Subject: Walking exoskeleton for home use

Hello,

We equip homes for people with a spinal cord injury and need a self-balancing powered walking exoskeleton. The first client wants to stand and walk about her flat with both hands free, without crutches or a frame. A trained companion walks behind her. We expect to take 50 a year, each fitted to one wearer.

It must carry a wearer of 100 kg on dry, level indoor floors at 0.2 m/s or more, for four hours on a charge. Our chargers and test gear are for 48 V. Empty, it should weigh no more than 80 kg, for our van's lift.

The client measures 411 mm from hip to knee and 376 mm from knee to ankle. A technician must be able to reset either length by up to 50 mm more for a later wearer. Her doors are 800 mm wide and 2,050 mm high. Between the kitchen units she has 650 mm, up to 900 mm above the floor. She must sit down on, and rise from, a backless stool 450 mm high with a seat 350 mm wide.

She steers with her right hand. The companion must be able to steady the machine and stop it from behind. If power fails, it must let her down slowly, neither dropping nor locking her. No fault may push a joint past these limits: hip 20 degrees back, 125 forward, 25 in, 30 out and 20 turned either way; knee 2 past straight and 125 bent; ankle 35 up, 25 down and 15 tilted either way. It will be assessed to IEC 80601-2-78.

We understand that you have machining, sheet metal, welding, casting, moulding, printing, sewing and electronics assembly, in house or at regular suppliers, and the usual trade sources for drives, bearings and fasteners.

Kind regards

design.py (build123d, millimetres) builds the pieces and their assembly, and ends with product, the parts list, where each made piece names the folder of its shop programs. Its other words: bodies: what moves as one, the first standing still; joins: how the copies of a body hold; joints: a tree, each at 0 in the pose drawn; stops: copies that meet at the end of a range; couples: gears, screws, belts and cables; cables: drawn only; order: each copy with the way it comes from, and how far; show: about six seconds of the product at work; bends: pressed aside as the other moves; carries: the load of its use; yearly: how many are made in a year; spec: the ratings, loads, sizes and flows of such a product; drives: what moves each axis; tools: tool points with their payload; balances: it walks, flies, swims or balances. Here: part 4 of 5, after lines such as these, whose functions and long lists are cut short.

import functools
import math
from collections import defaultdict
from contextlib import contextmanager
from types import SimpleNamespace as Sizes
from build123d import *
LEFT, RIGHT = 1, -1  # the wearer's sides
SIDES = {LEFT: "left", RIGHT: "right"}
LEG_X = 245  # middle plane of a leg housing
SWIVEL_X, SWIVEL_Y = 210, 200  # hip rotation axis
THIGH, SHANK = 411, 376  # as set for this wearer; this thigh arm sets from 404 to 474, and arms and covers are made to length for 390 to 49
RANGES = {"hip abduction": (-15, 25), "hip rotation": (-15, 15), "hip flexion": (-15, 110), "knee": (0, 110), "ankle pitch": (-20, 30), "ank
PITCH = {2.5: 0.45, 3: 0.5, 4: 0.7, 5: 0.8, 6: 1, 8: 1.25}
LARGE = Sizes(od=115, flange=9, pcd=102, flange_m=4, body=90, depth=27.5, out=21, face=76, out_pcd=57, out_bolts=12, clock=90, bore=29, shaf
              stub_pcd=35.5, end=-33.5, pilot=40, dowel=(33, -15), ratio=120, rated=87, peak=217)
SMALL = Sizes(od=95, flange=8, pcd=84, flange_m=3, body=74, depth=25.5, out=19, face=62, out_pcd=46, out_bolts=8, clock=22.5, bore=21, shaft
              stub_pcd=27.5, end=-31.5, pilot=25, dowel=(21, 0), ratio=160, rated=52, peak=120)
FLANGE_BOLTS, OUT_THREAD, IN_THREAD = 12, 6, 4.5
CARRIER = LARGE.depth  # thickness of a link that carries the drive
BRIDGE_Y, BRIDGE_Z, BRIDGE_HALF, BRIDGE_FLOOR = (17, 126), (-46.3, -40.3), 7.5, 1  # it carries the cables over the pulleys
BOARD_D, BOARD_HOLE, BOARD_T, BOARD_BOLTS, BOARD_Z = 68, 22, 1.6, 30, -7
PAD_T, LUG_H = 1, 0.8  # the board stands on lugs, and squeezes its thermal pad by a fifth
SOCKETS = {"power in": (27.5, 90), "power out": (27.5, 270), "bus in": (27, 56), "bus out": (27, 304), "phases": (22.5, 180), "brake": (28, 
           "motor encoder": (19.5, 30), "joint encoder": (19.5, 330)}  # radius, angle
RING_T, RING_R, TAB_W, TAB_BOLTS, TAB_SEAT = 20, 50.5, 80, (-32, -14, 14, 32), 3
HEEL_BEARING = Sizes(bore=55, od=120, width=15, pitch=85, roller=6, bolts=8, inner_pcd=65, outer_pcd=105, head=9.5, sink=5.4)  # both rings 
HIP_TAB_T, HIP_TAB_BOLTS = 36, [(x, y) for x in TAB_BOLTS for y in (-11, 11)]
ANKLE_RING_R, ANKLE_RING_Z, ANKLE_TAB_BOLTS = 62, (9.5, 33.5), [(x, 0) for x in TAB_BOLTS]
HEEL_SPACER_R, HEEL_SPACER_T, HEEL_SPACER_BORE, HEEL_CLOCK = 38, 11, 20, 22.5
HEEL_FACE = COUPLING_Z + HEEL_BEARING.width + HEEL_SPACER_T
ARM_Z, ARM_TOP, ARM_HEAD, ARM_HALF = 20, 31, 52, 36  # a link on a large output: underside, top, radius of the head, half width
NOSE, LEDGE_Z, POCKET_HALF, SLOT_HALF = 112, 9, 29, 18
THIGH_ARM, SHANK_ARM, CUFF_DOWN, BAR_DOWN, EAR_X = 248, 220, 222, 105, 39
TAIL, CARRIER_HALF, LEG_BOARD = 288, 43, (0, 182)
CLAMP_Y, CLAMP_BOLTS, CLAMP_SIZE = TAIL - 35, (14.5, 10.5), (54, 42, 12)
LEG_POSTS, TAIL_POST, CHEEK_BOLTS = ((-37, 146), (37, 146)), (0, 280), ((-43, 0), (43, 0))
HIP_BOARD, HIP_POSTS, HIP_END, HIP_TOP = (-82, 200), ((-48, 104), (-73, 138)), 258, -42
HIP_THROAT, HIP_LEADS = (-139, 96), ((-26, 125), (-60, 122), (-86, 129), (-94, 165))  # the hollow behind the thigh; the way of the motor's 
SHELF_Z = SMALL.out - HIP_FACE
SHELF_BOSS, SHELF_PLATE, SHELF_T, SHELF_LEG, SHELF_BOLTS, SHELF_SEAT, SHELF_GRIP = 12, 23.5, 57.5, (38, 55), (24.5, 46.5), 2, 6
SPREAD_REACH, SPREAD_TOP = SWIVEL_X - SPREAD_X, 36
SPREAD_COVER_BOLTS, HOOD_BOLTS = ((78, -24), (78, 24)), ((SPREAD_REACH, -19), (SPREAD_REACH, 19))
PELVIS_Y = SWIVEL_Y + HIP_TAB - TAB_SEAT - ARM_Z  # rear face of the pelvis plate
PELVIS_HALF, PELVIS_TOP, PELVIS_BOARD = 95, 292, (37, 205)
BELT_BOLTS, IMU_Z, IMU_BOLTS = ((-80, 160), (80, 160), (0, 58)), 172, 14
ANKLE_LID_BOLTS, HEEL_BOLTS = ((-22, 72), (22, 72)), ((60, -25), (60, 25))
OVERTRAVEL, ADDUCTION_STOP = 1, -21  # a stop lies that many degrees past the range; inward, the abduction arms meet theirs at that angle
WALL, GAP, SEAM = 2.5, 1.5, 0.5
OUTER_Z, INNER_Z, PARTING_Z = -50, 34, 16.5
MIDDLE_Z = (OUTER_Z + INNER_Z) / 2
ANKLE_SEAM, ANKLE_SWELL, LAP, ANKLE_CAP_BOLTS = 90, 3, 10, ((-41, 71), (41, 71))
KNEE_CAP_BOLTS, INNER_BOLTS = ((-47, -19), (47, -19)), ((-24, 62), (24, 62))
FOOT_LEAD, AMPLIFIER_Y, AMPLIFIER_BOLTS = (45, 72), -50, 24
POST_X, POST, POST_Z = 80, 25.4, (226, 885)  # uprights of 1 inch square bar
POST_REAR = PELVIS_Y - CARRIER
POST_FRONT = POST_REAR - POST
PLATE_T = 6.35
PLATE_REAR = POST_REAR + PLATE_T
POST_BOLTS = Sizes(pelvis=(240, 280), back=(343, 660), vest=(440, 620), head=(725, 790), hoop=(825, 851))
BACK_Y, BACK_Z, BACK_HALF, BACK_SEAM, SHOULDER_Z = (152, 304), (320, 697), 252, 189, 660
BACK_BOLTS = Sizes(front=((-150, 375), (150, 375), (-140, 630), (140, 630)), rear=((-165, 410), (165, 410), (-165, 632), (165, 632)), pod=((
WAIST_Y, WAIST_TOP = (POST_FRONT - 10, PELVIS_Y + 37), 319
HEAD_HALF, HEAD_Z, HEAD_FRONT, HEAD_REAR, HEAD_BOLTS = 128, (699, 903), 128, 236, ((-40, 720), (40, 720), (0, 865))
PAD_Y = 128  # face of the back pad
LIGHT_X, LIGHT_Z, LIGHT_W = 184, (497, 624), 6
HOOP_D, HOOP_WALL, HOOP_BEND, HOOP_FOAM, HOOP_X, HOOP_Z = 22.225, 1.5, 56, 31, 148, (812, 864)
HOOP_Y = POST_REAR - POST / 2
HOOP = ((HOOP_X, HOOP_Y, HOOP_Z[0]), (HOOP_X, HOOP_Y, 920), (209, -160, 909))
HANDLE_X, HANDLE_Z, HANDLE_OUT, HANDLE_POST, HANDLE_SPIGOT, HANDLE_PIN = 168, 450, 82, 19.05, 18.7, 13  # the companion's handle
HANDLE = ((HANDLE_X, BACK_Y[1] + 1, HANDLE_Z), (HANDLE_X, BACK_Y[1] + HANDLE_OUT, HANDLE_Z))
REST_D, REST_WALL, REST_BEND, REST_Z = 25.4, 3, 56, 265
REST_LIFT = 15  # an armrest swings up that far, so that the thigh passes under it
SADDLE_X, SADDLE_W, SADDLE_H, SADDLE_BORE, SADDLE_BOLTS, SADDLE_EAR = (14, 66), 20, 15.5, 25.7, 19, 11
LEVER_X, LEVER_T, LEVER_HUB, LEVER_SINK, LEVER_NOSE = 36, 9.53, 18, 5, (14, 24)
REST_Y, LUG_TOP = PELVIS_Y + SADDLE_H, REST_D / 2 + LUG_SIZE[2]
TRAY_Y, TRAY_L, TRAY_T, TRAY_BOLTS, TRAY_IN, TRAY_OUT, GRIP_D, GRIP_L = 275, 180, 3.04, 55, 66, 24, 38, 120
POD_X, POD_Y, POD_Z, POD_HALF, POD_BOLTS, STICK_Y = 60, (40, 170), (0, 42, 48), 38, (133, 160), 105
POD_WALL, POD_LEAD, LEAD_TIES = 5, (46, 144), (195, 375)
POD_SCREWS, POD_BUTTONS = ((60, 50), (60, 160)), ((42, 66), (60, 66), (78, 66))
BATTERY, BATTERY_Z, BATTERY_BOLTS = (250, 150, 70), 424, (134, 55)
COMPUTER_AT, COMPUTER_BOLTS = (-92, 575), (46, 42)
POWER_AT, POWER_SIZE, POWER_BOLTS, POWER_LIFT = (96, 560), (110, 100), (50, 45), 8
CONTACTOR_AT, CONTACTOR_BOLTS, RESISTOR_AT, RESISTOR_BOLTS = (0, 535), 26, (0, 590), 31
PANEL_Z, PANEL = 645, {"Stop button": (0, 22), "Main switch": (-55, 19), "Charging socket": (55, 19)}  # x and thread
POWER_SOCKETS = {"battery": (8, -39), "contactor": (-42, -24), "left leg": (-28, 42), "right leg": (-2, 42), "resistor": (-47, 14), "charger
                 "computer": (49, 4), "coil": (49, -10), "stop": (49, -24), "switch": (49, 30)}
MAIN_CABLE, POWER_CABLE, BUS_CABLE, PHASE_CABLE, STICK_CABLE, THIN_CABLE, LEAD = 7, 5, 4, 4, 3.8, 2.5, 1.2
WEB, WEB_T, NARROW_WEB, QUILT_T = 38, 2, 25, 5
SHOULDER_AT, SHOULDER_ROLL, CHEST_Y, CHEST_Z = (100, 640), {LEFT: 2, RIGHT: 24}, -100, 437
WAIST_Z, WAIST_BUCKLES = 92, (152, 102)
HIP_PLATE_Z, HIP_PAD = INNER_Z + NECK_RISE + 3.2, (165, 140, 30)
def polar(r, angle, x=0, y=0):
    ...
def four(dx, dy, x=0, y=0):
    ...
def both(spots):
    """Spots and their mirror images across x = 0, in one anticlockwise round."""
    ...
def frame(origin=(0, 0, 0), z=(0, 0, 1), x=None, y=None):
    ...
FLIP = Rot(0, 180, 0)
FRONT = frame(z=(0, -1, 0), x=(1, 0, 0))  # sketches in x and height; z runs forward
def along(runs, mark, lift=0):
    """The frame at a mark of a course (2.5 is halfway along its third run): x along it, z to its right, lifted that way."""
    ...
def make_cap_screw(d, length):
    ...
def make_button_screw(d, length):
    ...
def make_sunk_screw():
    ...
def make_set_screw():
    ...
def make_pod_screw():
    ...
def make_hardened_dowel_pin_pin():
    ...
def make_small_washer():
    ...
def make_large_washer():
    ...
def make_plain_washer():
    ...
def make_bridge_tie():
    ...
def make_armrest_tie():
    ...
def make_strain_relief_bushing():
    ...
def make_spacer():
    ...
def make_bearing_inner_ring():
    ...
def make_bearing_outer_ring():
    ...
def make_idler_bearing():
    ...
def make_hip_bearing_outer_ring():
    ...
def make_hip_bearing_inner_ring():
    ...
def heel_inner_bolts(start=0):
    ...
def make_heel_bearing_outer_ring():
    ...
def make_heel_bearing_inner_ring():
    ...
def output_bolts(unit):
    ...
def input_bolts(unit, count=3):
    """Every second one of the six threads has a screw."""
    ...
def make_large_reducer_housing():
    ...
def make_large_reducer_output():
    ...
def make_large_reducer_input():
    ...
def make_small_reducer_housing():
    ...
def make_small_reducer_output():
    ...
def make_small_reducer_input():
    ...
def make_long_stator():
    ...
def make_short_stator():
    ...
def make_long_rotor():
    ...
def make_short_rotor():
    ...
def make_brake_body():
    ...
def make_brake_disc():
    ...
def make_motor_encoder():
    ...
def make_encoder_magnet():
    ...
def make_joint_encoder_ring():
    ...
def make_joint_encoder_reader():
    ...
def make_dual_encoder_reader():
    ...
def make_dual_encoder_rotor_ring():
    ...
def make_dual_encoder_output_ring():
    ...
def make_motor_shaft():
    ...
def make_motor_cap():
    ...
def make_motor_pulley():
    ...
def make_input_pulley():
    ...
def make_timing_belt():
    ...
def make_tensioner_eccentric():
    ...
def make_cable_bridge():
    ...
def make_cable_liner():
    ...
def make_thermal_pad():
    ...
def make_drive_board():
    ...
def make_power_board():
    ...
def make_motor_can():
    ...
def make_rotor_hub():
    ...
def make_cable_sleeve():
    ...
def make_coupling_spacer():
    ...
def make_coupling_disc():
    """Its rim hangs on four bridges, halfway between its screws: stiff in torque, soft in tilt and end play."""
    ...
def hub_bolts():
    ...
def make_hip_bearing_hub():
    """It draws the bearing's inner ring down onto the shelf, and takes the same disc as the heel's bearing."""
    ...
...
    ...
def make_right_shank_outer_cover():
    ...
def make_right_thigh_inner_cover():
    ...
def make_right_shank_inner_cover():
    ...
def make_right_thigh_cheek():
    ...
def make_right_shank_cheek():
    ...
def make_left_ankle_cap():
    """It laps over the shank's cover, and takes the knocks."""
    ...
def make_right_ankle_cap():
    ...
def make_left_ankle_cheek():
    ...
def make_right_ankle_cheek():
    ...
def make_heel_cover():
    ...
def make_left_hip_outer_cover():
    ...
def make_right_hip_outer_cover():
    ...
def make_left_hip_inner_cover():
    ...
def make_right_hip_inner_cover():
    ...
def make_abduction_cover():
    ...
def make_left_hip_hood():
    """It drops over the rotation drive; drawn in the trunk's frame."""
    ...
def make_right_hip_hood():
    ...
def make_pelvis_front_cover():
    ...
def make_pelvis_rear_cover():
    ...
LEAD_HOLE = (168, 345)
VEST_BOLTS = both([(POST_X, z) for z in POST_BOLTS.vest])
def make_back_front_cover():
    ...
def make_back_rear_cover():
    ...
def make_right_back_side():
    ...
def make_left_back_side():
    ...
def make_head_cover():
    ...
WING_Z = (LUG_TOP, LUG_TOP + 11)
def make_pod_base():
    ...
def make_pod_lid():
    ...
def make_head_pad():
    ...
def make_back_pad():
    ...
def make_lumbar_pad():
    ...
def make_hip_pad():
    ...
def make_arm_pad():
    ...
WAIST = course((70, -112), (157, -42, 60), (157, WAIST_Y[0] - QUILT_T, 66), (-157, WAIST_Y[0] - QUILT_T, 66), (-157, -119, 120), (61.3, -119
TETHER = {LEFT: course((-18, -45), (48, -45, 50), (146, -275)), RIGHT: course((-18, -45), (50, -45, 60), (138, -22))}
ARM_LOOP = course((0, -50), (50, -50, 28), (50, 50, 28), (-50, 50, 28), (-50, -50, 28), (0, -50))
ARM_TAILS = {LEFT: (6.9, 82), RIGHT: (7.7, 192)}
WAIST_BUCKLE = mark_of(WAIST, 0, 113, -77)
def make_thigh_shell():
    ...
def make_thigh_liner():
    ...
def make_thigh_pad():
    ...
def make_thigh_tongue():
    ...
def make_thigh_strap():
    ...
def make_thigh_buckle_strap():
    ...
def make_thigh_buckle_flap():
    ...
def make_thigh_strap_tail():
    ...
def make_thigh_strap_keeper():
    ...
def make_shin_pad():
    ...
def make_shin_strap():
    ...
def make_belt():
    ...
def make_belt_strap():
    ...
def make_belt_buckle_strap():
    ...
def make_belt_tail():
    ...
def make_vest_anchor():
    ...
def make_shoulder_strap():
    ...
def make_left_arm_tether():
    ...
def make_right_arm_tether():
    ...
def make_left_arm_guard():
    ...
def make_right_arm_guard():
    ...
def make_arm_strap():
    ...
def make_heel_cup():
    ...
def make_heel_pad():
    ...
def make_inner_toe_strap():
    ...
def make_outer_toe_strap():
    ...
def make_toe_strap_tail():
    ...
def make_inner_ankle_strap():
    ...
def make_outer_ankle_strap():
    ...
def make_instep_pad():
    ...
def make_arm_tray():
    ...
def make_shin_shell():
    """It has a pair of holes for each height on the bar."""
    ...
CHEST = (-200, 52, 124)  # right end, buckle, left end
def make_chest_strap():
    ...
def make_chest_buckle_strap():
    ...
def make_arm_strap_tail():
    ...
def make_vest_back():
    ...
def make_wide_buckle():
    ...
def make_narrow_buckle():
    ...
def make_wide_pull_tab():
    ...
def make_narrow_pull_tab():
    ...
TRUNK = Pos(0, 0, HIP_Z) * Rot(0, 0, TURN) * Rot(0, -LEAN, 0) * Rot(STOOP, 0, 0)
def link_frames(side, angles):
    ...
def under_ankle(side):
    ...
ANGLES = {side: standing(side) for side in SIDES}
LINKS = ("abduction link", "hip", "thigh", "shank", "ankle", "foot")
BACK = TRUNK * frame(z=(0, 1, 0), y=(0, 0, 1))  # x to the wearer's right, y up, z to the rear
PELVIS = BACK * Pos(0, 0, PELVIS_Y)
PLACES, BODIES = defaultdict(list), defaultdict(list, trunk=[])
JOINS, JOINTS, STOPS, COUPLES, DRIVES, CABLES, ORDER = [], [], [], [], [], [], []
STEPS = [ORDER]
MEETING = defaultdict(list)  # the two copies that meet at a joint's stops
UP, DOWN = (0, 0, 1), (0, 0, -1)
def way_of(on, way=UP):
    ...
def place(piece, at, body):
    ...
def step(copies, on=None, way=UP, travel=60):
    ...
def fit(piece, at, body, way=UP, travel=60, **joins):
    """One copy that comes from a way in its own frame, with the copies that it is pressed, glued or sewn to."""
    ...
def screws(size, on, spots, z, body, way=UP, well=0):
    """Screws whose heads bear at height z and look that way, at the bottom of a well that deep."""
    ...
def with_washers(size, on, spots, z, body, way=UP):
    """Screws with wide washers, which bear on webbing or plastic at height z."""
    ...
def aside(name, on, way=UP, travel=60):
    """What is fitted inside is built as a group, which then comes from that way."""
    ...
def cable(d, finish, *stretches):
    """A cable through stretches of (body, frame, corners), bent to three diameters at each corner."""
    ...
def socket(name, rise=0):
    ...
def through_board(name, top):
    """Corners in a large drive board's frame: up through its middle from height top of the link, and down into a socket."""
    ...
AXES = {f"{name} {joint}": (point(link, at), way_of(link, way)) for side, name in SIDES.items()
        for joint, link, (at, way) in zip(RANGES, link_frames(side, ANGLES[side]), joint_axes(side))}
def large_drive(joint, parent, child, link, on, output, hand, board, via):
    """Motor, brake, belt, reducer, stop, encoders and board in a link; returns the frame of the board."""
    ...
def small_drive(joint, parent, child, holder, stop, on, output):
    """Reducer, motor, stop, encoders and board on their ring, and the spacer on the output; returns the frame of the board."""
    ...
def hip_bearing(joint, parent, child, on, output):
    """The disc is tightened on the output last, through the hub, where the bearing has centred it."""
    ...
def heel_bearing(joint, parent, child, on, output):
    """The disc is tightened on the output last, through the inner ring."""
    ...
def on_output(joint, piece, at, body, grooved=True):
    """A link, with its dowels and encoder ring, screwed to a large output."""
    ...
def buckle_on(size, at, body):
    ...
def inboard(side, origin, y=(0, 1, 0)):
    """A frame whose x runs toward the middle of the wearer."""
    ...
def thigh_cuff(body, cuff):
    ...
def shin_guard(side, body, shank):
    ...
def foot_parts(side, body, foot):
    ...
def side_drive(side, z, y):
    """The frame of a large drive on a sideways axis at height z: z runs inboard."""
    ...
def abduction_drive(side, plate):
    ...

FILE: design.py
def leg(side, spread, spread_arm, spread_board):
    name, Name = SIDES[side], SIDES[side].capitalize()
    links = link_frames(side, ANGLES[side])
    bodies = ["trunk", *(f"{name} {link}" for link in LINKS)]
    joints = [f"{name} {joint}" for joint in RANGES]
    for k, (joint, (low, high), angle) in enumerate(zip(joints, RANGES.values(), ANGLES[side])):
        JOINTS.append({"name": joint, "type": "hinge", "on": bodies[k], "moves": bodies[k + 1], "at": AXES[joint][0], "axis": AXES[joint][1],
                       "range": [round(low - angle, 1), round(high - angle, 1)]})
        for end in (ADDUCTION_STOP if joint.endswith("abduction") else low - OVERTRAVEL, high + OVERTRAVEL):
            STOPS.append({"joint": joint, "at": round(end - angle, 2), "between": MEETING[joint]})
        if joint.endswith("flexion"):
            JOINTS[-1]["after"] = {f"{name} armrest": REST_LIFT}

    # Abduction link with the rotation drive
    on_output(joints[0], "Abduction arm", spread_arm, bodies[1], grooved=False)
    swivel = frame((side * SWIVEL_X, SWIVEL_Y, SMALL.out), z=DOWN, x=(0, 1, 0))
    shelf = links[2] * frame((side * SWIVEL_X, SWIVEL_Y, SHELF_Z), z=DOWN, x=(side, 0, 0))
    with aside(joints[1], links[1], (0, -1, 0), 30):
        swivel_board = small_drive(joints[1], bodies[1], bodies[2], "Hip ring", "Hip stop ring", links[1] * swivel, links[2] * swivel)
        hip_bearing(joints[1], bodies[1], bodies[2], links[1] * swivel, links[2] * swivel)
        fit("Hip shelf", shelf, bodies[2], travel=20)
        screws("Screw M6x20", shelf, hub_bolts(), SHELF_GRIP, bodies[2], well=SHELF_T - SHELF_GRIP)
    screws("Screw M6x25", spread_arm * Pos(SPREAD_REACH, 0), HIP_TAB_BOLTS, SPREAD_TOP, bodies[1])

    # Hip link with the flexion drive
    drives = [links[2] * side_drive(side, 0, (0, 1, 0)), links[3] * side_drive(side, -THIGH, UP), links[4] * side_drive(side, -THIGH - SHANK, UP)]
    arms = [links[3] * side_drive(side, 0, DOWN), links[4] * side_drive(side, -THIGH, DOWN),
            links[5] * side_drive(side, -THIGH - SHANK, (0, *polar(1, -ANKLE_DROP)))]
    hip, sided = drives[0], lambda spots: [(side * x, y) for x, y in spots]
    with aside(bodies[2], hip, DOWN):
        carrier = fit(f"{Name} hip carrier", hip, bodies[2], None)
        boards = [large_drive(joints[2], bodies[2], bodies[3], carrier, hip, arms[0], -side, hip * board_frame(*sided([HIP_BOARD])) * Rot(0, 0, 30 - 30 * side),
                              sided(HIP_LEADS))]
    screws("Screw M8x40", hip, sided(SHELF_HOLES), -CARRIER, bodies[2], DOWN)
    fit(f"{Name} hip outer cover", hip, bodies[2], DOWN, 70)
    screws("Button screw M4x10", hip, sided(HIP_POSTS), -CARRIER - WALL, bodies[2], DOWN)
    fit(f"{Name} hip inner cover", hip, bodies[2])
    fit(f"{Name} hip hood", links[1], bodies[1], travel=90)
    fit("Abduction cover", spread_arm, bodies[1], travel=40)
    screws("Button screw M4x10", spread_arm, SPREAD_COVER_BOLTS + HOOD_BOLTS, SPREAD_TOP + WALL, bodies[1])

    # Thigh and shank
    for k, limb, length in ((1, "thigh", THIGH), (2, "shank", SHANK)):
        on, body = drives[k], bodies[k + 2]
        on_output(joints[k + 1], f"{limb.capitalize()} arm", arms[k - 1], body)
        with aside(body, on, DOWN):
            carrier = fit("Leg carrier", on, body, None)
            boards.append(large_drive(joints[k + 2], body, bodies[k + 3], carrier, on, arms[k], -1, on * board_frame(LEG_BOARD), []))
        fit("Clamp plate", on * Pos(0, CLAMP_Y, LEDGE_Z), body, travel=30)
        screws("Screw M6x35", on, four(*CLAMP_BOLTS, y=CLAMP_Y), LEDGE_Z + CLAMP_SIZE[2], body, well=30)
        for cover, way in (("outer cover", DOWN), ("inner cover", UP), ("cheek", UP)):
            fit(f"{Name} {limb} {cover}", on, body, way, 80)
        screws("Button screw M4x10", on, [*LEG_POSTS, TAIL_POST], -CARRIER - WALL, body, DOWN)
        screws("Button screw M4x10", on, LEG_POSTS, WALL, body, well=INNER_Z)
        screws("Button screw M4x10", arms[k - 1], CHEEK_BOLTS + INNER_BOLTS, INNER_Z + neck_rise(length), body)
    for k, cap, bolts in ((1, "knee cap", KNEE_CAP_BOLTS), (2, "ankle cap", ANKLE_CAP_BOLTS)):
        fit(f"{Name} {cap}", drives[k], bodies[k + 2], DOWN, 80)
        screws("Button screw M4x10", drives[k], bolts, -CARRIER - WALL, bodies[k + 2], DOWN)

    # Ankle link with the tilt drive, and the foot
    on_output(joints[4], f"{Name} ankle arm", arms[2], bodies[5])
    fit(f"{Name} ankle cheek", arms[2], bodies[5], travel=25)
    screws("Button screw M4x10", arms[2], ANKLE_LID_BOLTS, INNER_Z, bodies[5])
    heel = under_ankle(side) * TILT_FACE * Pos(0, 0, -HEEL_FACE) * Rot(0, 0, 90 - 90 * side)
    output = links[6] * heel * Rot(0, 0, HEEL_CLOCK)
    with aside(joints[5], arms[2], travel=25):
        heel_board = small_drive(joints[5], bodies[5], bodies[6], "Ankle ring", "Heel stop ring", links[5] * heel, output)
        heel_bearing(joints[5], bodies[5], bodies[6], links[5] * heel, output)
        fit("Heel cover", links[5] * heel, bodies[5], DOWN, 100)
        screws("Button screw M4x12", links[5] * heel, HEEL_BOLTS, ANKLE_RING_Z[0] - WALL, bodies[5], DOWN)
    screws("Screw M6x20", links[5] * heel * tab_end(ANKLE_TAB, ANKLE_TAB_Z), ANKLE_TAB_BOLTS, ARM_TOP - ARM_Z - TAB_SEAT, bodies[5])
    foot = links[6] * under_ankle(side)
    foot_parts(side, bodies[6], foot)

    # What holds the wearer's hip and leg
    plate = hip * (Pos(0, 0, HIP_PLATE_Z) if side == LEFT else Pos(0, 0, HIP_PLATE_Z + PLATE_T) * FLIP)
    step([place("Hip pad plate", plate, bodies[2])], hip, travel=25)
    backing = BODIES[bodies[2]][-1]
    screws("Screw M4x55", hip, sided(HIP_POSTS), HIP_PLATE_Z + PLATE_T, bodies[2])
    fit("Hip pad", hip * Rot(0, 0, 90 - 90 * side) * Pos(*HIP_PAD_AT, HIP_PLATE_Z + PLATE_T), bodies[2], travel=25, glue=backing)
    thigh_cuff(bodies[3], links[3] * inboard(side, (side * LEG_X, 0, -CUFF_DOWN)))
    shin_guard(side, bodies[4], links[4])

    # The power trunk and the fieldbus run from board to board, through every hollow shaft
    for kind, d, finish, off in (("power", POWER_CABLE, "orange rubber", 2.4), ("bus", BUS_CABLE, "green rubber", -2.9)):
        inlet, outlet, level, top = kind + " in", kind + " out", BRIDGE_Z[1] - BRIDGE_FLOOR - POWER_CABLE / 2, 27.8

        def to_large_bore(body, board, on, hand):
            return (body, board, [socket(outlet), socket(outlet, BOARD_Z - LUG_H - BOARD_T - level)]), (body, on,
                [(hand * off, BRIDGE_Y[1] + 9, level), (hand * off, 0, level)])

        def to_small_bore(body, board):
            return body, board, [socket(outlet), socket(outlet, 19), (*polar(-off, SOCKETS["power out"][1]), BOARD_T + 19)]

        def to_small_socket(body, board):
            return body, board, [socket(inlet, 20), socket(inlet)]

        cable(d, finish, *to_large_bore("trunk", spread_board, spread, -side),
            (bodies[1], spread_arm, [(0, side * off, 41), (SPREAD_REACH - 42 + off, side * off, 41), (SPREAD_REACH - 42 + off, -side * 68, 41)]),
              to_small_socket(bodies[1], swivel_board))
        cable(d, finish, to_small_bore(bodies[1], swivel_board), (bodies[2], boards[0], through_board(inlet, LEG_X + MIDDLE_Z - SWIVEL_X)))
        for k in (0, 1):
            cable(d, finish, *to_large_bore(bodies[k + 2], boards[k], drives[k], -side if k == 0 else -1),
                  (bodies[k + 3], arms[k], [(off, 0, top), (off, NOSE, top)]), (bodies[k + 3], boards[k + 1], through_board(inlet, top)))
        cable(d, finish, *to_large_bore(bodies[4], boards[2], drives[2], -1), (bodies[5], arms[2], [(off, 0, top), (off, ANKLE_REACH - 14, top)]),
              (bodies[5], links[5] * heel, [(ANKLE_TAB - 10, -off, ANKLE_RING_Z[0] - 6), (52, -off, -78.5)]), to_small_socket(bodies[5], heel_board))
        if kind == "bus":
            x, y = -side * FOOT_LEAD[0], FOOT_LEAD[1]
            cable(d, finish, to_small_bore(bodies[5], heel_board), (bodies[6], foot * TILT_FACE, [(0, 0, 27)]),
                  (bodies[6], foot, [(x, y - 6, 121), (x, y, 60), (x, y, 16), (x / 6, y - 16, 16), (0, AMPLIFIER_Y + 20, 16)]))
        x = -side * (20 + 3 * off)
        source = (power_socket(f"{name} leg") if kind == "power" else (COMPUTER_AT[0] + 20 + 8 * side, COMPUTER_AT[1] + 30, PLATE_REAR + 34))
        crest = PLATE_REAR + (28 if kind == "power" else 50)
        cable(d, finish, ("trunk", BACK, [source, (*source[:2], crest), (x, 630, crest), (x, 630, POST_REAR - 12), (x, 330, POST_REAR - 12)]),
              ("trunk", spread_board, [socket(inlet, 28), socket(inlet)]))


def power_socket(name):
    x, y = POWER_SOCKETS[name]
    return POWER_AT[0] + x, POWER_AT[1] + y, PLATE_REAR + POWER_LIFT + BOARD_T


def back_frame():
    rear = BACK * Pos(0, 0, PLATE_REAR)
    for side in SIDES:
        fit("Upright", TRUNK * Pos(side * POST_X, POST_REAR - POST / 2), "trunk", (0, -1, 0))
    screws("Screw M6x40", BACK, both([(POST_X, z) for z in POST_BOLTS.pelvis]), POST_FRONT, "trunk", DOWN)
    fit("Back plate", BACK * Pos(0, 0, POST_REAR), "trunk")
    screws("Screw M5x16", BACK, both([(POST_X, z) for z in POST_BOLTS.back]), PLATE_REAR, "trunk")
    plate = fit("Head plate", BACK * Pos(0, 0, POST_FRONT - PLATE_T), "trunk", DOWN)
    screws("Screw M4x30", BACK, both([(POST_X, z) for z in POST_BOLTS.head]), POST_REAR, "trunk")
    for piece, at, bolts, size in (("Battery", (0, BATTERY_Z), four(*BATTERY_BOLTS), "Screw M5x8"), ("Computer", COMPUTER_AT, four(*COMPUTER_BOLTS), "Screw M3x8"),
                                   ("Contactor", CONTACTOR_AT, pair((0, 0), CONTACTOR_BOLTS), "Button screw M4x8"),
                                   ("Braking resistor", RESISTOR_AT, pair((0, 0), RESISTOR_BOLTS), "Button screw M4x8")):
        fit(piece, rear * Pos(at), "trunk", travel=80)
        screws(size, rear * Pos(at), bolts, 3, "trunk")
    step([place("Handle post", rear * Pos(spot), "trunk") for spot in both([(HANDLE_X, HANDLE_Z)])], rear, travel=20)
    screws("Screw M8x20", BACK, both([(HANDLE_X, HANDLE_Z)]), POST_REAR, "trunk", DOWN)
    step([place("Spacer", rear * Pos(spot), "trunk") for spot in four(*POWER_BOLTS, *POWER_AT)], rear)
    fit("Power board", rear * Pos(*POWER_AT, POWER_LIFT), "trunk")
    screws("Screw M3x16", rear, four(*POWER_BOLTS, *POWER_AT), POWER_LIFT + BOARD_T, "trunk")
    fit("Inertial unit", PELVIS * Pos(0, IMU_Z), "trunk")
    screws("Screw M3x8", PELVIS, pair((0, IMU_Z), IMU_BOLTS), 3, "trunk")
    return plate


def hoop():
    brackets = [TRUNK * inboard(-side, (side * HOOP_X, HOOP_Y, HOOP_MID)) for side in SIDES]
    for at in brackets:
        fit("Hoop bracket", at, "trunk", (1, 0, 0))
        screws("Screw M6x40", at * Plane.YZ.location, [(0, z - HOOP_MID) for z in POST_BOLTS.hoop], -HOOP_REACH - POST, "trunk", DOWN)
    with aside("hoop", TRUNK, travel=70):
        tube = fit("Hoop", TRUNK, "trunk", None)
        foam, roll = place("Hoop foam", TRUNK, "trunk"), place("Hoop pad", TRUNK * Pos(0, *HOOP[2][1:]) * Rot(0, 90, 0), "trunk")
        STEPS[-1].extend([{"put": [foam], "along": tube}, {"put": [roll], "along": foam}])
        JOINS.extend([[foam, tube, "glue"], [roll, foam, "glue"]])
    for at in brackets:
        screws("Button screw M5x35", at * Plane.YZ.location, [(0, 0)], HOOP_BLOCK, "trunk")


def rear_handle():
    with aside("handle", BACK, travel=30):
        tube, foam = fit("Rear handle", TRUNK, "trunk", None), place("Handle foam", TRUNK * Pos(0, *HANDLE[1][1:]) * Rot(0, 90, 0), "trunk")
        STEPS[-1].append({"put": [foam], "along": tube})
        JOINS.append([foam, tube, "glue"])
    for side in SIDES:
        screws("Button screw M5x16", TRUNK * frame((side * HANDLE_X, HANDLE_PIN_Y, HANDLE_Z), z=(side, 0, 0), y=UP), [(0, 0)], HOOP_D / 2, "trunk")


def joystick(body, rest, tube):
    base = fit("Pod base", rest, body)
    with_washers("Button screw M4x16", rest, lug_bolts(POD_BOLTS), WING_Z[1], body)
    fit("Strain relief bushing", rest * Pos(*POD_LEAD, POD_Z[0]) * FLIP, body, travel=15, snap=base)
    with aside("joystick", rest):
        fit("Pod lid", rest, body, None)
        for piece, spot in [("Joystick", (POD_X, STICK_Y)), *(("Push button", spot) for spot in POD_BUTTONS)]:
            fit(piece, rest * Pos(*spot, POD_Z[2]), body)
            fit(f"{piece} nut", rest * Pos(*spot, POD_Z[2] - WALL - 4), body, DOWN, 40)
    screws("Pod screw 2.9x13", rest, POD_SCREWS, POD_Z[2] - 3, body)
    for y in LEAD_TIES:
        fit("Armrest tie", rest * Pos(0, y) * FRONT, body, "tied", tie=tube)
    beside, port = (REST_D + STICK_CABLE) / 2, COMPUTER_AT[0] + 30
    cable(STICK_CABLE, "black plastic", (body, rest, [(POD_X - 5, STICK_Y + 14, 24), (*POD_LEAD, 24), (*POD_LEAD, -22), (beside, LEAD_TIES[0] - 20, 0),
                                                      (beside, LEAD_TIES[1] + 18, 0)]), ("trunk", TRUNK, [(-250, 62, 310)]),
          ("trunk", BACK, [(*LEAD_HOLE, PAD_Y), (*LEAD_HOLE, POST_FRONT - 20), (20, 370, POST_FRONT - 20), (0, 634, POST_FRONT - 12), (0, 640, PLATE_REAR + 24),
                           (port, 640, PLATE_REAR + 14), (port, COMPUTER_AT[1] + 44, PLATE_REAR + 14)]))
    for x, y in POD_BUTTONS:
        for off, colour in ((-2, "black"), (2, "white")):
            cable(LEAD, f"{colour} plastic", (body, rest, [(x + off, y, POD_Z[2] - 18), (x + off, y, 20), (POD_X + (x - POD_X) / 3 + off / 2, STICK_Y - 14, 20)]))


def armrest(side, plate):
    body, rest = f"{SIDES[side]} armrest", TRUNK * rest_frame(side)
    saddles = [TRUNK * frame((side * x, REST_Y, REST_Z), z=(1, 0, 0), y=(0, 1, 0)) for x in SADDLE_X]
    step([place("Armrest saddle", at, "trunk") for at in saddles], PELVIS, travel=25)
    with aside(body, PELVIS, travel=30):
        tube = fit(f"{SIDES[side].capitalize()} armrest tube", TRUNK, body, None)
        lever = fit("Armrest lever", TRUNK * frame((side * LEVER_X + LEVER_T / 2, REST_Y, REST_Z), z=(-1, 0, 0), y=UP), body, (0, 0, side), 50, weld=tube)
        for y in TRAY_LUGS + POD_BOLTS * (side == RIGHT):
            fit("Armrest lug", rest * Pos(0, y, REST_D / 2), body, travel=15, weld=tube)
    step([place("Armrest cap", at, "trunk") for at in saddles], PELVIS, travel=25)
    screws("Screw M6x35", PELVIS, saddle_bolts(side), SADDLE_H + SADDLE_EAR, "trunk")
    JOINTS.append({"name": body, "type": "hinge", "on": "trunk", "moves": body, "at": saddles[0].position, "axis": way_of(TRUNK, (-1, 0, 0)),
                   "range": [0, REST_LIFT], "holds_by": "hand"})
    STOPS.extend({"joint": body, "at": angle, "between": [lever, plate]} for angle in (0, REST_LIFT))
    fit("Grip", rest * Rot(-90, 0, 0), body, DOWN, GRIP_L + 5, glue=tube)
    top = LUG_TOP + TRAY_T
    tray = fit("Arm tray", rest * inboard(side, (0, TRAY_Y, top), UP), body, (0, 1, 0), 30)
    screws("Button screw M4x8", rest, lug_bolts(TRAY_LUGS), top, body)
    fit("Arm pad", rest * Pos(-side * (TRAY_IN - TRAY_OUT) / 2, TRAY_Y, top), body, glue=tray)
    if side == RIGHT:
        joystick(body, rest, tube)


def back_covers(head_plate):
    front = fit("Back front cover", BACK, "trunk", DOWN, 100)
    screws("Button screw M4x8", BACK, BACK_BOLTS.front, POST_REAR - WALL, "trunk", DOWN)
    fit("Strain relief bushing", BACK * Pos(*LEAD_HOLE, BACK_Y[0]) * FLIP, "trunk", travel=15, snap=front)
    anchors = [fit("Vest anchor", BACK * frame((*spot, BACK_Y[0]), z=(0, 1, 0), y=DOWN), "trunk", (0, 1, 0), 20) for spot in VEST_BOLTS]
    with_washers("Button screw M5x50", BACK, VEST_BOLTS, BACK_Y[0] - WEB_T, "trunk", DOWN)
    with aside("back cover", BACK, travel=110):
        fit("Back rear cover", BACK, "trunk", None)
        for piece, (x, d) in PANEL.items():
            at = BACK * Pos(x, PANEL_Z, BACK_Y[1])
            fit(piece, at, "trunk")
            fit("Stop button nut" if piece == "Stop button" else "Panel nut", at * Pos(0, 0, -WALL - 4), "trunk", DOWN)
    screws("Button screw M4x8", BACK, BACK_BOLTS.rear, PLATE_REAR + WALL, "trunk")
    for side, name in SIDES.items():
        fit(f"{name.capitalize()} back side", BACK, "trunk", (-side, 0, 0))
        screws("Button screw M4x8", BACK, [(-side * x, y) for x, y in BACK_BOLTS.pod], PLATE_REAR + WALL, "trunk")
    fit("Head cover", BACK, "trunk")
    screws("Button screw M4x8", BACK, HEAD_BOLTS, POST_FRONT + WALL, "trunk")
    fit("Head pad", BACK * Pos(0, 0, POST_FRONT - PLATE_T) * FLIP, "trunk", glue=head_plate)
    fit("Status light", BACK * Pos(-LIGHT_X, 0, BACK_Y[0]) * FLIP, "trunk", glue=front)
    foam = fit("Back pad", BACK * Pos(0, 0, BACK_Y[0]) * FLIP, "trunk", glue=front)
    return fit("Vest back", BACK * Pos(0, 0, PAD_Y + WEB_T) * FLIP, "trunk", glue=foam, sew=anchors)

def back_wiring():
    def hop(d, finish, a, b, crest):
        cable(d, finish, ("trunk", BACK, [a, (*a[:2], PLATE_REAR + crest), (*b[:2], PLATE_REAR + crest), b]))

    x, y = CONTACTOR_AT
    lid, inlet = PLATE_REAR + 48, power_socket("battery")
    cable(MAIN_CABLE, "red rubber", ("trunk", BACK, [(inlet[0], BATTERY_Z + BATTERY[1] / 2, PLATE_REAR + 45), (*inlet[:2], PLATE_REAR + 45), inlet]))
    hop(MAIN_CABLE, "red rubber", (x + 8, y - 6, lid), power_socket("contactor"), 70)
    hop(THIN_CABLE, "black plastic", (x + 10, y + 10, lid), power_socket("coil"), 58)
    hop(PHASE_CABLE, "black plastic", (*RESISTOR_AT, PLATE_REAR + 18), power_socket("resistor"), 34)
    hop(PHASE_CABLE, "black plastic", (COMPUTER_AT[0] + 24, COMPUTER_AT[1] - 8, PLATE_REAR + 34), power_socket("computer"), 64)
    for piece, name, deep in (("Stop button", "stop", 47), ("Main switch", "switch", 32), ("Charging socket", "charger", 24)):
        end, x, crest = power_socket(name), PANEL[piece][0], BACK_Y[1] - deep + 12
        cable(THIN_CABLE, "black plastic", ("trunk", BACK, [(x, PANEL_Z - PANEL[piece][1] / 2, crest), (x, 616, crest), (*end[:2], crest), end]))
    port = [(COMPUTER_AT[0] + 14, 636, PLATE_REAR + 10), (COMPUTER_AT[0] + 14, COMPUTER_AT[1] + 44, PLATE_REAR + 10)]
    window = [(-8, 645, POST_REAR - 10), (-8, 645, PLATE_REAR + 10), *port]
    cable(THIN_CABLE, "black plastic", ("trunk", BACK, [(0, IMU_Z + 11, PELVIS_Y + 7), (0, PELVIS_TOP + 14, PELVIS_Y + 7),
                                                        (0, PELVIS_TOP + 14, POST_REAR - 10), *window]))
    cable(THIN_CABLE, "black plastic", ("trunk", BACK, [(1 - LIGHT_X, LIGHT_Z[0] + 10, BACK_Y[0]), (1 - LIGHT_X, LIGHT_Z[0] + 10, POST_FRONT - 18),
                                                        (-14, 560, POST_FRONT - 18), *window]))


def vest(back):
    waist = TRUNK * Pos(0, 0, WAIST_Z)
    belt = fit("Belt", waist, "trunk", "wound")
    with_washers("Button screw M5x50", BACK, BELT_BOLTS, WAIST_Y[0] - QUILT_T, "trunk", DOWN)
    fit("Lumbar pad", BACK * Pos(0, 0, WAIST_Y[0] - QUILT_T) * FLIP, "trunk", glue=belt)
    for z in WAIST_BUCKLES:
        clasp = buckle_on("Wide", TRUNK * Pos(0, 0, z) * along(WAIST, WAIST_BUCKLE, QUILT_T + WEB_T), "trunk")
        for piece in ("Belt strap", "Belt buckle strap"):
            fit(piece, TRUNK * Pos(0, 0, z), "trunk", "threaded", sew=belt, clamp=clasp)
    fit("Belt tail", TRUNK * Pos(0, 0, 45), "trunk", "wound", sew=belt)
    straps = {}
    for side, name in SIDES.items():
        anchor = TRUNK * Pos(side * SHOULDER_AT[0], 0, SHOULDER_AT[1]) * Rot(0, -side * SHOULDER_ROLL[side], 0)
        straps[side] = fit("Shoulder strap", anchor * Plane.YZ.location, "trunk", (-1, 0, 0), 20, sew=back)
        across = anchor * inboard(-side, (0, 15, 0), UP)
        tether = fit(f"{name.capitalize()} arm tether", across, "trunk", (0, 1, 0), 20, sew=straps[side])
        fit(f"{name.capitalize()} arm guard", across, "trunk", (0, 1, 0), 20, glue=tether)
        arm = across * along(TETHER[side], 2.9 if side == LEFT else 2.76) * frame((0, 0, 50 - WEB_T), z=(1, 0, 0), y=UP if side == LEFT else (0, 1, 0))
        clasp = buckle_on("Wide", arm * along(ARM_LOOP, 0, WEB_T), "trunk")
        loop = fit("Arm strap", arm, "trunk", "threaded", sew=tether, clamp=clasp)
        mark, swing = ARM_TAILS[side]
        fit("Arm strap tail", arm * along(ARM_LOOP, mark, WEB_T) * Rot(0, 0, swing), "trunk", travel=15, sew=loop)
    chest = TRUNK * Pos(0, CHEST_Y, CHEST_Z) * FRONT
    clasp = buckle_on("Narrow", chest * Pos(CHEST[1], 0, WEB_T), "trunk")
    for piece, side in (("Chest strap", RIGHT), ("Chest buckle strap", LEFT)):
        fit(piece, chest, "trunk", "threaded", sew=straps[side], clamp=clasp)


def build():
    plate = fit("Pelvis plate", PELVIS, "trunk", None)
    spreads = {side: abduction_drive(side, plate) for side in SIDES}
    head_plate = back_frame()
    hoop()
    for side in SIDES:
        armrest(side, plate)
    for side in SIDES:
        leg(side, *spreads[side])
    fit("Pelvis front cover", PELVIS, "trunk", DOWN, 90)
    fit("Pelvis rear cover", PELVIS, "trunk")
    screws("Button screw M4x10", PELVIS, BELT_BOLTS[:2], WALL, "trunk")
    back_wiring()
    vest(back_covers(head_plate))
    rear_handle()


def copies(name, piece):
    return [at * piece for at in PLACES[name]]


build()

if __name__ == "__main__":
    assembly = Compound(children=[
        *copies("Pelvis plate", make_pelvis_plate()),  # Pelvis plate
        *copies("Bearing outer ring", make_bearing_outer_ring()),  # Bearing outer ring
        *copies("Bearing inner ring", make_bearing_inner_ring()),  # Bearing inner ring
        *copies("Long stator", make_long_stator()),  # Long stator
        *copies("Motor shaft", make_motor_shaft()),  # Motor shaft
        *copies("Long rotor", make_long_rotor()),  # Long rotor
        *copies("Motor cap", make_motor_cap()),  # Motor cap
        *copies("Brake body", make_brake_body()),  # Brake body
        *copies("Brake disc", make_brake_disc()),  # Brake disc
        *copies("Encoder magnet", make_encoder_magnet()),  # Encoder magnet
        *copies("Motor encoder", make_motor_encoder()),  # Motor encoder
        *copies("Large reducer housing", make_large_reducer_housing()),  # Large reducer housing
        *copies("Large reducer output", make_large_reducer_output()),  # Large reducer output
        *copies("Large reducer input", make_large_reducer_input()),  # Large reducer input
        *copies("Short stop ring", make_short_stop_ring()),  # Short stop ring
        *copies("Left stop ring", make_left_stop_ring()),  # Left stop ring
        *copies("Right stop ring", make_right_stop_ring()),  # Right stop ring
        *copies("Cable liner", make_cable_liner()),  # Cable liner
        *copies("Joint encoder reader", make_joint_encoder_reader()),  # Joint encoder reader
        *copies("Input pulley", make_input_pulley()),  # Input pulley
        *copies("Motor pulley", make_motor_pulley()),  # Motor pulley
        *copies("Set screw", make_set_screw()),  # Set screw
        *copies("Timing belt", make_timing_belt()),  # Timing belt
        *copies("Tensioner eccentric", make_tensioner_eccentric()),  # Tensioner eccentric
        *copies("Idler bearing", make_idler_bearing()),  # Idler bearing
        *copies("Cable bridge", make_cable_bridge()),  # Cable bridge
        *copies("Bridge tie", make_bridge_tie()),  # Bridge tie
        *copies("Thermal pad", make_thermal_pad()),  # Thermal pad
        *copies("Drive board", make_drive_board()),  # Drive board
        *copies("Upright", make_upright()),  # Upright
        *copies("Back plate", make_back_plate()),  # Back plate
        *copies("Head plate", make_head_plate()),  # Head plate
        *copies("Battery", make_battery()),  # Battery
        *copies("Computer", make_computer()),  # Computer
        *copies("Contactor", make_contactor()),  # Contactor
        *copies("Braking resistor", make_braking_resistor()),  # Braking resistor
        *copies("Handle post", make_handle_post()),  # Handle post
        *copies("Spacer", make_spacer()),  # Spacer
        *copies("Power board", make_power_board()),  # Power board
        *copies("Inertial unit", make_inertial_unit()),  # Inertial unit
        *copies("Hoop bracket", make_hoop_bracket()),  # Hoop bracket
        *copies("Hoop", make_hoop()),  # Hoop
        *copies("Hoop foam", make_hoop_foam()),  # Hoop foam
        *copies("Hoop pad", make_hoop_pad()),  # Hoop pad
        *copies("Armrest saddle", make_armrest_saddle()),  # Armrest saddle
        *copies("Left armrest tube", make_left_armrest_tube()),  # Left armrest tube
        *copies("Armrest lever", make_armrest_lever()),  # Armrest lever
        *copies("Armrest lug", make_armrest_lug()),  # Armrest lug
        *copies("Armrest cap", make_armrest_cap()),  # Armrest cap
        *copies("Grip", make_grip()),  # Grip
        *copies("Arm tray", make_arm_tray()),  # Arm tray
        *copies("Arm pad", make_arm_pad()),  # Arm pad
        *copies("Right armrest tube", make_right_armrest_tube()),  # Right armrest tube
        *copies("Pod base", make_pod_base()),  # Pod base
        *copies("Small washer", make_small_washer()),  # Small washer
        *copies("Strain relief bushing", make_strain_relief_bushing()),  # Strain relief bushing
        *copies("Pod lid", make_pod_lid()),  # Pod lid
        *copies("Joystick", make_joystick()),  # Joystick
        *copies("Joystick nut", make_joystick_nut()),  # Joystick nut
        *copies("Push button", make_push_button()),  # Push button
        *copies("Push button nut", make_push_button_nut()),  # Push button nut
        *copies("Armrest tie", make_armrest_tie()),  # Armrest tie
        *copies("Abduction arm", make_abduction_arm()),  # Abduction arm
        *copies("Dowel", make_hardened_dowel_pin_pin()),  # Dowel
        *copies("Joint encoder ring", make_joint_encoder_ring()),  # Joint encoder ring
        *copies("Hip ring", make_hip_ring()),  # Hip ring
        *copies("Small reducer housing", make_small_reducer_housing()),  # Small reducer housing
        *copies("Small reducer output", make_small_reducer_output()),  # Small reducer output
        *copies("Small reducer input", make_small_reducer_input()),  # Small reducer input
        *copies("Rotor hub", make_rotor_hub()),  # Rotor hub
        *copies("Short rotor", make_short_rotor()),  # Short rotor
        *copies("Motor can", make_motor_can()),  # Motor can
        *copies("Short stator", make_short_stator()),  # Short stator
        *copies("Hip stop ring", make_hip_stop_ring()),  # Hip stop ring
        *copies("Heel stop ring", make_heel_stop_ring()),  # Heel stop ring
        *copies("Cable sleeve", make_cable_sleeve()),  # Cable sleeve
        *copies("Dual encoder rotor ring", make_dual_encoder_rotor_ring()),  # Dual encoder rotor ring
        *copies("Dual encoder output ring", make_dual_encoder_output_ring()),  # Dual encoder output ring
        *copies("Dual encoder reader", make_dual_encoder_reader()),  # Dual encoder reader
        *copies("Coupling spacer", make_coupling_spacer()),  # Coupling spacer
        *copies("Hip bearing hub", make_hip_bearing_hub()),  # Hip bearing hub
        *copies("Plain washer", make_plain_washer()),  # Plain washer
        *copies("Coupling disc", make_coupling_disc()),  # Coupling disc
        *copies("Hip bearing outer ring", make_hip_bearing_outer_ring()),  # Hip bearing outer ring
        *copies("Hip bearing inner ring", make_hip_bearing_inner_ring()),  # Hip bearing inner ring
        *copies("Hip bearing retainer", make_hip_bearing_retainer()),  # Hip bearing retainer
        *copies("Hip shelf", make_hip_shelf()),  # Hip shelf
        *copies("Left hip carrier", make_left_hip_carrier()),  # Left hip carrier
        *copies("Left hip outer cover", make_left_hip_outer_cover()),  # Left hip outer cover
        *copies("Left hip inner cover", make_left_hip_inner_cover()),  # Left hip inner cover
        *copies("Left hip hood", make_left_hip_hood()),  # Left hip hood
        *copies("Abduction cover", make_abduction_cover()),  # Abduction cover
        *copies("Thigh arm", make_thigh_arm()),  # Thigh arm
        *copies("Leg carrier", make_leg_carrier()),  # Leg carrier
        *copies("Clamp plate", make_clamp_plate()),  # Clamp plate
        *copies("Left thigh outer cover", make_left_thigh_outer_cover()),  # Left thigh outer cover
        *copies("Left thigh inner cover", make_left_thigh_inner_cover()),  # Left thigh inner cover
        *copies("Left thigh cheek", make_left_thigh_cheek()),  # Left thigh cheek
        *copies("Shank arm", make_shank_arm()),  # Shank arm
        *copies("Left shank outer cover", make_left_shank_outer_cover()),  # Left shank outer cover
        *copies("Left shank inner cover", make_left_shank_inner_cover()),  # Left shank inner cover
        *copies("Left shank cheek", make_left_shank_cheek()),  # Left shank cheek
        *copies("Left knee cap", make_left_knee_cap()),  # Left knee cap
        *copies("Left ankle cap", make_left_ankle_cap()),  # Left ankle cap
        *copies("Left ankle arm", make_left_ankle_arm()),  # Left ankle arm
        *copies("Left ankle cheek", make_left_ankle_cheek()),  # Left ankle cheek
        *copies("Ankle ring", make_ankle_ring()),  # Ankle ring
        *copies("Heel bearing outer ring", make_heel_bearing_outer_ring()),  # Heel bearing outer ring
        *copies("Heel bearing inner ring", make_heel_bearing_inner_ring()),  # Heel bearing inner ring
        *copies("Heel spacer", make_heel_spacer()),  # Heel spacer
        *copies("Heel cover", make_heel_cover()),  # Heel cover
        *copies("Sole plate", make_sole_plate()),  # Sole plate
        *copies("Load cell", make_load_cell()),  # Load cell
        *copies("Load cell amplifier", make_load_cell_amplifier()),  # Load cell amplifier
        *copies("Sole cushion", make_sole_cushion()),  # Sole cushion
        *copies("Tread", make_tread()),  # Tread
        *copies("Foot plate", make_foot_plate()),  # Foot plate
        *copies("Heel bracket", make_heel_bracket()),  # Heel bracket
        *copies("Heel cup", make_heel_cup()),  # Heel cup
        *copies("Heel pad", make_heel_pad()),  # Heel pad
        *copies("Narrow buckle", make_narrow_buckle()),  # Narrow buckle
        *copies("Narrow pull tab", make_narrow_pull_tab()),  # Narrow pull tab
        *copies("Inner toe strap", make_inner_toe_strap()),  # Inner toe strap
        *copies("Outer toe strap", make_outer_toe_strap()),  # Outer toe strap
        *copies("Wide buckle", make_wide_buckle()),  # Wide buckle
        *copies("Wide pull tab", make_wide_pull_tab()),  # Wide pull tab
        *copies("Inner ankle strap", make_inner_ankle_strap()),  # Inner ankle strap
        *copies("Outer ankle strap", make_outer_ankle_strap()),  # Outer ankle strap
        *copies("Instep pad", make_instep_pad()),  # Instep pad
        *copies("Toe strap tail", make_toe_strap_tail()),  # Toe strap tail
        *copies("Hip pad plate", make_hip_pad_plate()),  # Hip pad plate
        *copies("Hip pad", make_hip_pad()),  # Hip pad
        *copies("Cuff arm", make_cuff_arm()),  # Cuff arm
        *copies("Thigh shell", make_thigh_shell()),  # Thigh shell
        *copies("Thigh liner", make_thigh_liner()),  # Thigh liner
        *copies("Thigh tongue", make_thigh_tongue()),  # Thigh tongue
        *copies("Thigh pad", make_thigh_pad()),  # Thigh pad
        *copies("Thigh buckle flap", make_thigh_buckle_flap()),  # Thigh buckle flap
        *copies("Thigh strap", make_thigh_strap()),  # Thigh strap
        *copies("Thigh buckle strap", make_thigh_buckle_strap()),  # Thigh buckle strap
        *copies("Thigh strap tail", make_thigh_strap_tail()),  # Thigh strap tail
        *copies("Thigh strap keeper", make_thigh_strap_keeper()),  # Thigh strap keeper
        *copies("Shin bar", make_shin_bar()),  # Shin bar
        *copies("Shin shell", make_shin_shell()),  # Shin shell
        *copies("Shin pad", make_shin_pad()),  # Shin pad
        *copies("Shin strap", make_shin_strap()),  # Shin strap
        *copies("Right hip carrier", make_right_hip_carrier()),  # Right hip carrier
        *copies("Right hip outer cover", make_right_hip_outer_cover()),  # Right hip outer cover
        *copies("Right hip inner cover", make_right_hip_inner_cover()),  # Right hip inner cover
        *copies("Right hip hood", make_right_hip_hood()),  # Right hip hood
        *copies("Right thigh outer cover", make_right_thigh_outer_cover()),  # Right thigh outer cover
        *copies("Right thigh inner cover", make_right_thigh_inner_cover()),  # Right thigh inner cover
        *copies("Right thigh cheek", make_right_thigh_cheek()),  # Right thigh cheek
        *copies("Right shank outer cover", make_right_shank_outer_cover()),  # Right shank outer cover
        *copies("Right shank inner cover", make_right_shank_inner_cover()),  # Right shank inner cover
        *copies("Right shank cheek", make_right_shank_cheek()),  # Right shank cheek
        *copies("Right knee cap", make_right_knee_cap()),  # Right knee cap
        *copies("Right ankle cap", make_right_ankle_cap()),  # Right ankle cap
        *copies("Right ankle arm", make_right_ankle_arm()),  # Right ankle arm
        *copies("Right ankle cheek", make_right_ankle_cheek()),  # Right ankle cheek
        *copies("Pelvis front cover", make_pelvis_front_cover()),  # Pelvis front cover
        *copies("Pelvis rear cover", make_pelvis_rear_cover()),  # Pelvis rear cover
        *copies("Back front cover", make_back_front_cover()),  # Back front cover
        *copies("Vest anchor", make_vest_anchor()),  # Vest anchor
        *copies("Large washer", make_large_washer()),  # Large washer
        *copies("Back rear cover", make_back_rear_cover()),  # Back rear cover
        *copies("Stop button", make_stop_button()),  # Stop button
        *copies("Stop button nut", make_stop_button_nut()),  # Stop button nut
        *copies("Main switch", make_main_switch()),  # Main switch
        *copies("Panel nut", make_panel_nut()),  # Panel nut
        *copies("Charging socket", make_charging_socket()),  # Charging socket
        *copies("Left back side", make_left_back_side()),  # Left back side
        *copies("Right back side", make_right_back_side()),  # Right back side
        *copies("Head cover", make_head_cover()),  # Head cover
        *copies("Head pad", make_head_pad()),  # Head pad
        *copies("Status light", make_status_light()),  # Status light
        *copies("Back pad", make_back_pad()),  # Back pad
        *copies("Vest back", make_vest_back()),  # Vest back
        *copies("Belt", make_belt()),  # Belt
        *copies("Lumbar pad", make_lumbar_pad()),  # Lumbar pad
        *copies("Belt strap", make_belt_strap()),  # Belt strap
        *copies("Belt buckle strap", make_belt_buckle_strap()),  # Belt buckle strap
        *copies("Belt tail", make_belt_tail()),  # Belt tail
        *copies("Shoulder strap", make_shoulder_strap()),  # Shoulder strap
        *copies("Left arm tether", make_left_arm_tether()),  # Left arm tether
        *copies("Left arm guard", make_left_arm_guard()),  # Left arm guard
        *copies("Arm strap", make_arm_strap()),  # Arm strap
        *copies("Arm strap tail", make_arm_strap_tail()),  # Arm strap tail
        *copies("Right arm tether", make_right_arm_tether()),  # Right arm tether
        *copies("Right arm guard", make_right_arm_guard()),  # Right arm guard
        *copies("Chest strap", make_chest_strap()),  # Chest strap
        *copies("Chest buckle strap", make_chest_buckle_strap()),  # Chest buckle strap
        *copies("Rear handle", make_rear_handle()),  # Rear handle
        *copies("Handle foam", make_handle_foam()),  # Handle foam
        *copies("Screw M2.5x10", make_cap_screw(2.5, 10)),  # Screw M2.5x10
        *copies("Pod screw 2.9x13", make_pod_screw()),  # Pod screw 2.9x13
        *copies("Button screw M3x6", make_button_screw(3, 6)),  # Button screw M3x6
        *copies("Button screw M3x8", make_button_screw(3, 8)),  # Button screw M3x8
        *copies("Screw M3x8", make_cap_screw(3, 8)),  # Screw M3x8
        *copies("Button screw M3x10", make_button_screw(3, 10)),  # Button screw M3x10
        *copies("Screw M3x16", make_cap_screw(3, 16)),  # Screw M3x16
        *copies("Screw M3x20", make_cap_screw(3, 20)),  # Screw M3x20
        *copies("Screw M3x35", make_cap_screw(3, 35)),  # Screw M3x35
        *copies("Button screw M4x8", make_button_screw(4, 8)),  # Button screw M4x8
        *copies("Screw M4x10", make_cap_screw(4, 10)),  # Screw M4x10
        *copies("Button screw M4x10", make_button_screw(4, 10)),  # Button screw M4x10
        *copies("Screw M4x12", make_cap_screw(4, 12)),  # Screw M4x12
        *copies("Button screw M4x12", make_button_screw(4, 12)),  # Button screw M4x12
        *copies("Screw M4x16", make_cap_screw(4, 16)),  # Screw M4x16
        *copies("Button screw M4x16", make_button_screw(4, 16)),  # Button screw M4x16
        *copies("Screw M4x30", make_cap_screw(4, 30)),  # Screw M4x30
        *copies("Screw M4x55", make_cap_screw(4, 55)),  # Screw M4x55
        *copies("Screw M5x8", make_cap_screw(5, 8)),  # Screw M5x8
        *copies("Screw M5x10", make_cap_screw(5, 10)),  # Screw M5x10
        *copies("Button screw M5x10", make_button_screw(5, 10)),  # Button screw M5x10
        *copies("Sunk screw M5x12", make_sunk_screw()),  # Sunk screw M5x12
        *copies("Button screw M5x12", make_button_screw(5, 12)),  # Button screw M5x12
        *copies("Screw M5x16", make_cap_screw(5, 16)),  # Screw M5x16
        *copies("Button screw M5x16", make_button_screw(5, 16)),  # Button screw M5x16
        *copies("Screw M5x20", make_cap_screw(5, 20)),  # Screw M5x20
        *copies("Screw M5x35", make_cap_screw(5, 35)),  # Screw M5x35
        *copies("Button screw M5x35", make_button_screw(5, 35)),  # Button screw M5x35
        *copies("Button screw M5x50", make_button_screw(5, 50)),  # Button screw M5x50
        *copies("Screw M6x20", make_cap_screw(6, 20)),  # Screw M6x20
        *copies("Screw M6x25", make_cap_screw(6, 25)),  # Screw M6x25
        *copies("Screw M6x35", make_cap_screw(6, 35)),  # Screw M6x35
        *copies("Screw M6x40", make_cap_screw(6, 40)),  # Screw M6x40
        *copies("Screw M8x20", make_cap_screw(8, 20)),  # Screw M8x20
        *copies("Screw M8x40", make_cap_screw(8, 40)),  # Screw M8x40
    ])


def made(material, finish, *names, **more):
    return {name: {"folder": name.lower().replace(" ", "_"), "material": material, "finish": finish, **more} for name in names}


def bought(what, material, finish, grams, **more):
    return {"bought": what, "material": material, "finish": finish, "grams": grams, **more}


def tapped(spots, d, z0, z1, male=False, pitch=None):
    return [{"male": male, "d": d, "pitch": pitch or PITCH[d], "from": [*spot, z0], "to": [*spot, z1]} for spot in spots]


def pairs(*names):
    return [f"{side.capitalize()} {name}" for name in names for side in SIDES.values()]


def reducer_pieces(size, unit, what, grams):
    return {f"{size} reducer housing": bought(what, "alloy steel", "grey steel", grams[0]),
            f"{size} reducer output": bought(what, "bearing steel", "bright steel", grams[1],
                                             threads=tapped(output_bolts(unit), 4, unit.out, unit.out - OUT_THREAD)),
            f"{size} reducer input": bought(what, "alloy steel", "bright steel", grams[2], threads=tapped(input_bolts(unit, 6), 3, unit.end, unit.end + IN_THREAD))}


LONG_MOTOR = "frameless torque motor 70 x 18, bore 40, 48 V, 1.25 N m, 3.5 N m peak, parallel winding 4200 rpm, with thermistor"
SHORT_MOTOR = "frameless torque motor 70 x 10, bore 40, 48 V, 0.75 N m, 2.1 N m peak, with thermistor"
SPLIT_BEARING, BOLTED_BEARING = "crossed roller bearing 80 x 120 x 16, split outer ring, 42.1 kN", "bolted crossed roller bearing 55 x 120 x 15, static 29.5 kN"
MOTOR_BEARING = "sealed ball bearing 6800 C3, 10 x 19 x 5"  # both rings are pressed, which takes up most of that clearance
BRAKE = "slim spring-applied brake 0.6 N m, 48 V 7 W, bore 8, 48 x 14"
MOTOR_ENCODER, JOINT_ENCODER = "on-axis magnetic encoder kit, 14 bit, 5 V", "absolute magnetic ring encoder 103, bore 93, 19 bit, 5 V"
DUAL_ENCODER = "dual absolute magnetic ring encoder 68, bore 19.5, 19 bit, 5 V"
STOP_BUTTON, JOYSTICK = "emergency stop button 22 mm, 40 mm head, twist release, 2 NC", "Hall-effect joystick 30 mm, two axes, 5 V, with boot"
BUCKLE = "quick-release strap clip %d mm, with clamping bars and pull tab"
STANDARDS = {"Screw": "ISO4762", "Button screw": "ISO7380", "Sunk screw": "ISO10642", "Pod screw": "TAPPING"}
BLACK_METAL, BLACK_COVER, BLACK_CLOTH = "#1b1b1d anodised", "#1b1b1d plastic", "#18181a fabric"
CENTRE = [(0, 0)]

PIECES = {
    **made("aluminium 7075-T6", BLACK_METAL, "Pelvis plate", "Abduction arm", "Hip ring", "Hip shelf", *pairs("hip carrier", "ankle arm"), "Thigh arm",
           "Shank arm", "Leg carrier", "Clamp plate", "Ankle ring", "Heel bracket", "Foot plate", "Shin bar", "Cuff arm", "Armrest saddle", "Armrest cap",
           "Hip bearing retainer", "Heel spacer"),
    **made("aluminium 6061-T6", BLACK_METAL, "Sole plate", "Hoop bracket", "Handle post", "Upright", "Back plate", "Head plate", "Hip pad plate"),
    **made("aluminium 6061-T6", "#2c2c2f anodised", "Shin shell"),
    **made("aluminium 7075-T6", "aluminium", "Motor shaft", "Input pulley", "Tensioner eccentric", "Coupling spacer", "Hip bearing hub",
           *pairs("stop ring"), "Short stop ring", "Hip stop ring", "Heel stop ring"),
    **made("stainless spring steel 301", "stainless steel", "Coupling disc"),
    **made("aluminium 6061-T6", "aluminium", "Motor cap", "Motor can", "Rotor hub", "Cable sleeve", "Cable bridge"),
    **made("aluminium 5052-H32", BLACK_METAL, "Thigh shell", "Heel cup", "Arm tray"),
    **made("mild steel S235", "black paint", "Hoop", "Rear handle"),
    **made("structural steel S355", "black paint", *pairs("armrest tube"), "Armrest lever", "Armrest lug"),
    **made("acetal (POM)", "white plastic", "Cable liner"),
    **made("silicone", "light blue silicone", "Thermal pad"),
    **made("FR4", "green", "Drive board", "Power board"),
    **made("rubber", "black rubber", "Tread"),
    **made("rubber", "#2b3f6e rubber", "Sole cushion"),
    **made("PA12", BLACK_COVER, *pairs("thigh outer cover", "thigh inner cover", "shank outer cover", "shank inner cover", "thigh cheek", "shank cheek",
                                       "knee cap", "ankle cap", "ankle cheek", "hip outer cover", "hip inner cover", "hip hood", "back side"),
           "Abduction cover", "Heel cover", "Pelvis front cover", "Pelvis rear cover", "Back front cover", "Back rear cover", "Head cover", "Pod base", "Pod lid"),
    **made("foam", BLACK_CLOTH, "Head pad", "Back pad", "Lumbar pad", "Hip pad", "Arm pad", "Thigh liner", "Thigh pad", "Shin pad", "Heel pad", "Instep pad",
           *pairs("arm guard")),
    **made("fabric", BLACK_CLOTH, "Belt", "Vest back", "Shoulder strap", "Thigh tongue"),

    **made("fabric", "#242426 fabric", "Thigh strap", "Thigh buckle strap", "Thigh buckle flap", "Thigh strap tail", "Thigh strap keeper", "Shin strap",
           "Belt strap", "Belt buckle strap", "Belt tail", *pairs("arm tether"), "Arm strap", "Arm strap tail",
           "Vest anchor", "Chest strap", "Chest buckle strap", "Inner toe strap", "Outer toe strap", "Toe strap tail", "Inner ankle strap", "Outer ankle strap"),
    **{name: {"bought": f"{STANDARDS[kind]} {size}", "finish": "blackened steel"} for name in PLACES
       for kind, _, size in [name.rpartition(" ")] if kind in STANDARDS},
    "Set screw": {"bought": "ISO4026 M4x12"},
    "Dowel": bought("hardened dowel pin 5 m6 x 16, steel, ISO 8734", "hardened steel, 60 HRC", "ground steel", 2.47),
    "Small washer": bought("wide washer for M4, 4.3 x 12 x 1", "mild steel S235", "blackened steel", 0.8),
    "Large washer": bought("wide washer for M5, 5.3 x 15 x 1.2", "mild steel S235", "blackened steel", 1.5),
    "Plain washer": {"bought": "ISO7089 M5"},
    "Bridge tie": bought("cable tie 2.5 x 100, nylon, 80 N", "PA6", "white plastic", 0.3, flexible=True),
    "Armrest tie": bought("cable tie 2.5 x 160, nylon, 80 N", "PA6", "black plastic", 0.4, flexible=True),
    "Strain relief bushing": bought("strain relief bushing, hole 8 x 7.3, round cord 3.8", "PA6", "black plastic", 0.54),
    "Bearing inner ring": bought(MOTOR_BEARING, "bearing steel", "ground steel", 1.7),
    "Bearing outer ring": bought(MOTOR_BEARING, "bearing steel", "ground steel", 3.8),
    "Idler bearing": {"bought": "BEARING 6900"},
    "Hip bearing outer ring": bought(SPLIT_BEARING, "bearing steel", "ground steel", 402.4),
    "Hip bearing inner ring": bought(SPLIT_BEARING, "bearing steel", "ground steel", 297.6),
    "Heel bearing outer ring": bought(BOLTED_BEARING, "bearing steel", "blackened steel", 631),
    "Heel bearing inner ring": bought(BOLTED_BEARING, "bearing steel", "blackened steel", 369, threads=tapped(heel_inner_bolts(), 5, HEEL_BEARING.width, 0)),
    "Spacer": bought("hexagon spacer 5.5 x 8, bore 3.2", "aluminium", "aluminium", 0.4),
    **reducer_pieces("Large", LARGE, "strain wave reducer, high-torque hollow unit 25 with crossed roller bearing, 120 to 1, 87 N m, 217 N m peak, bore 29",
                     (1493, 420, 135)),
    **reducer_pieces("Small", SMALL, "strain wave reducer, high-torque hollow unit 20 with crossed roller bearing, 160 to 1, 52 N m, 120 N m peak, bore 21",
                     (968, 276, 90)),
    "Long stator": bought(LONG_MOTOR, "laminated silicon steel, copper", "copper", 273),
    "Long rotor": bought(LONG_MOTOR, "steel ring with neodymium magnets", "nickel", 112),
    "Short stator": bought(SHORT_MOTOR, "laminated silicon steel, copper", "copper", 175),
    "Short rotor": bought(SHORT_MOTOR, "steel ring with neodymium magnets", "nickel", 72),
    "Brake body": bought(BRAKE, "mild steel S235", "zinc steel", 115),
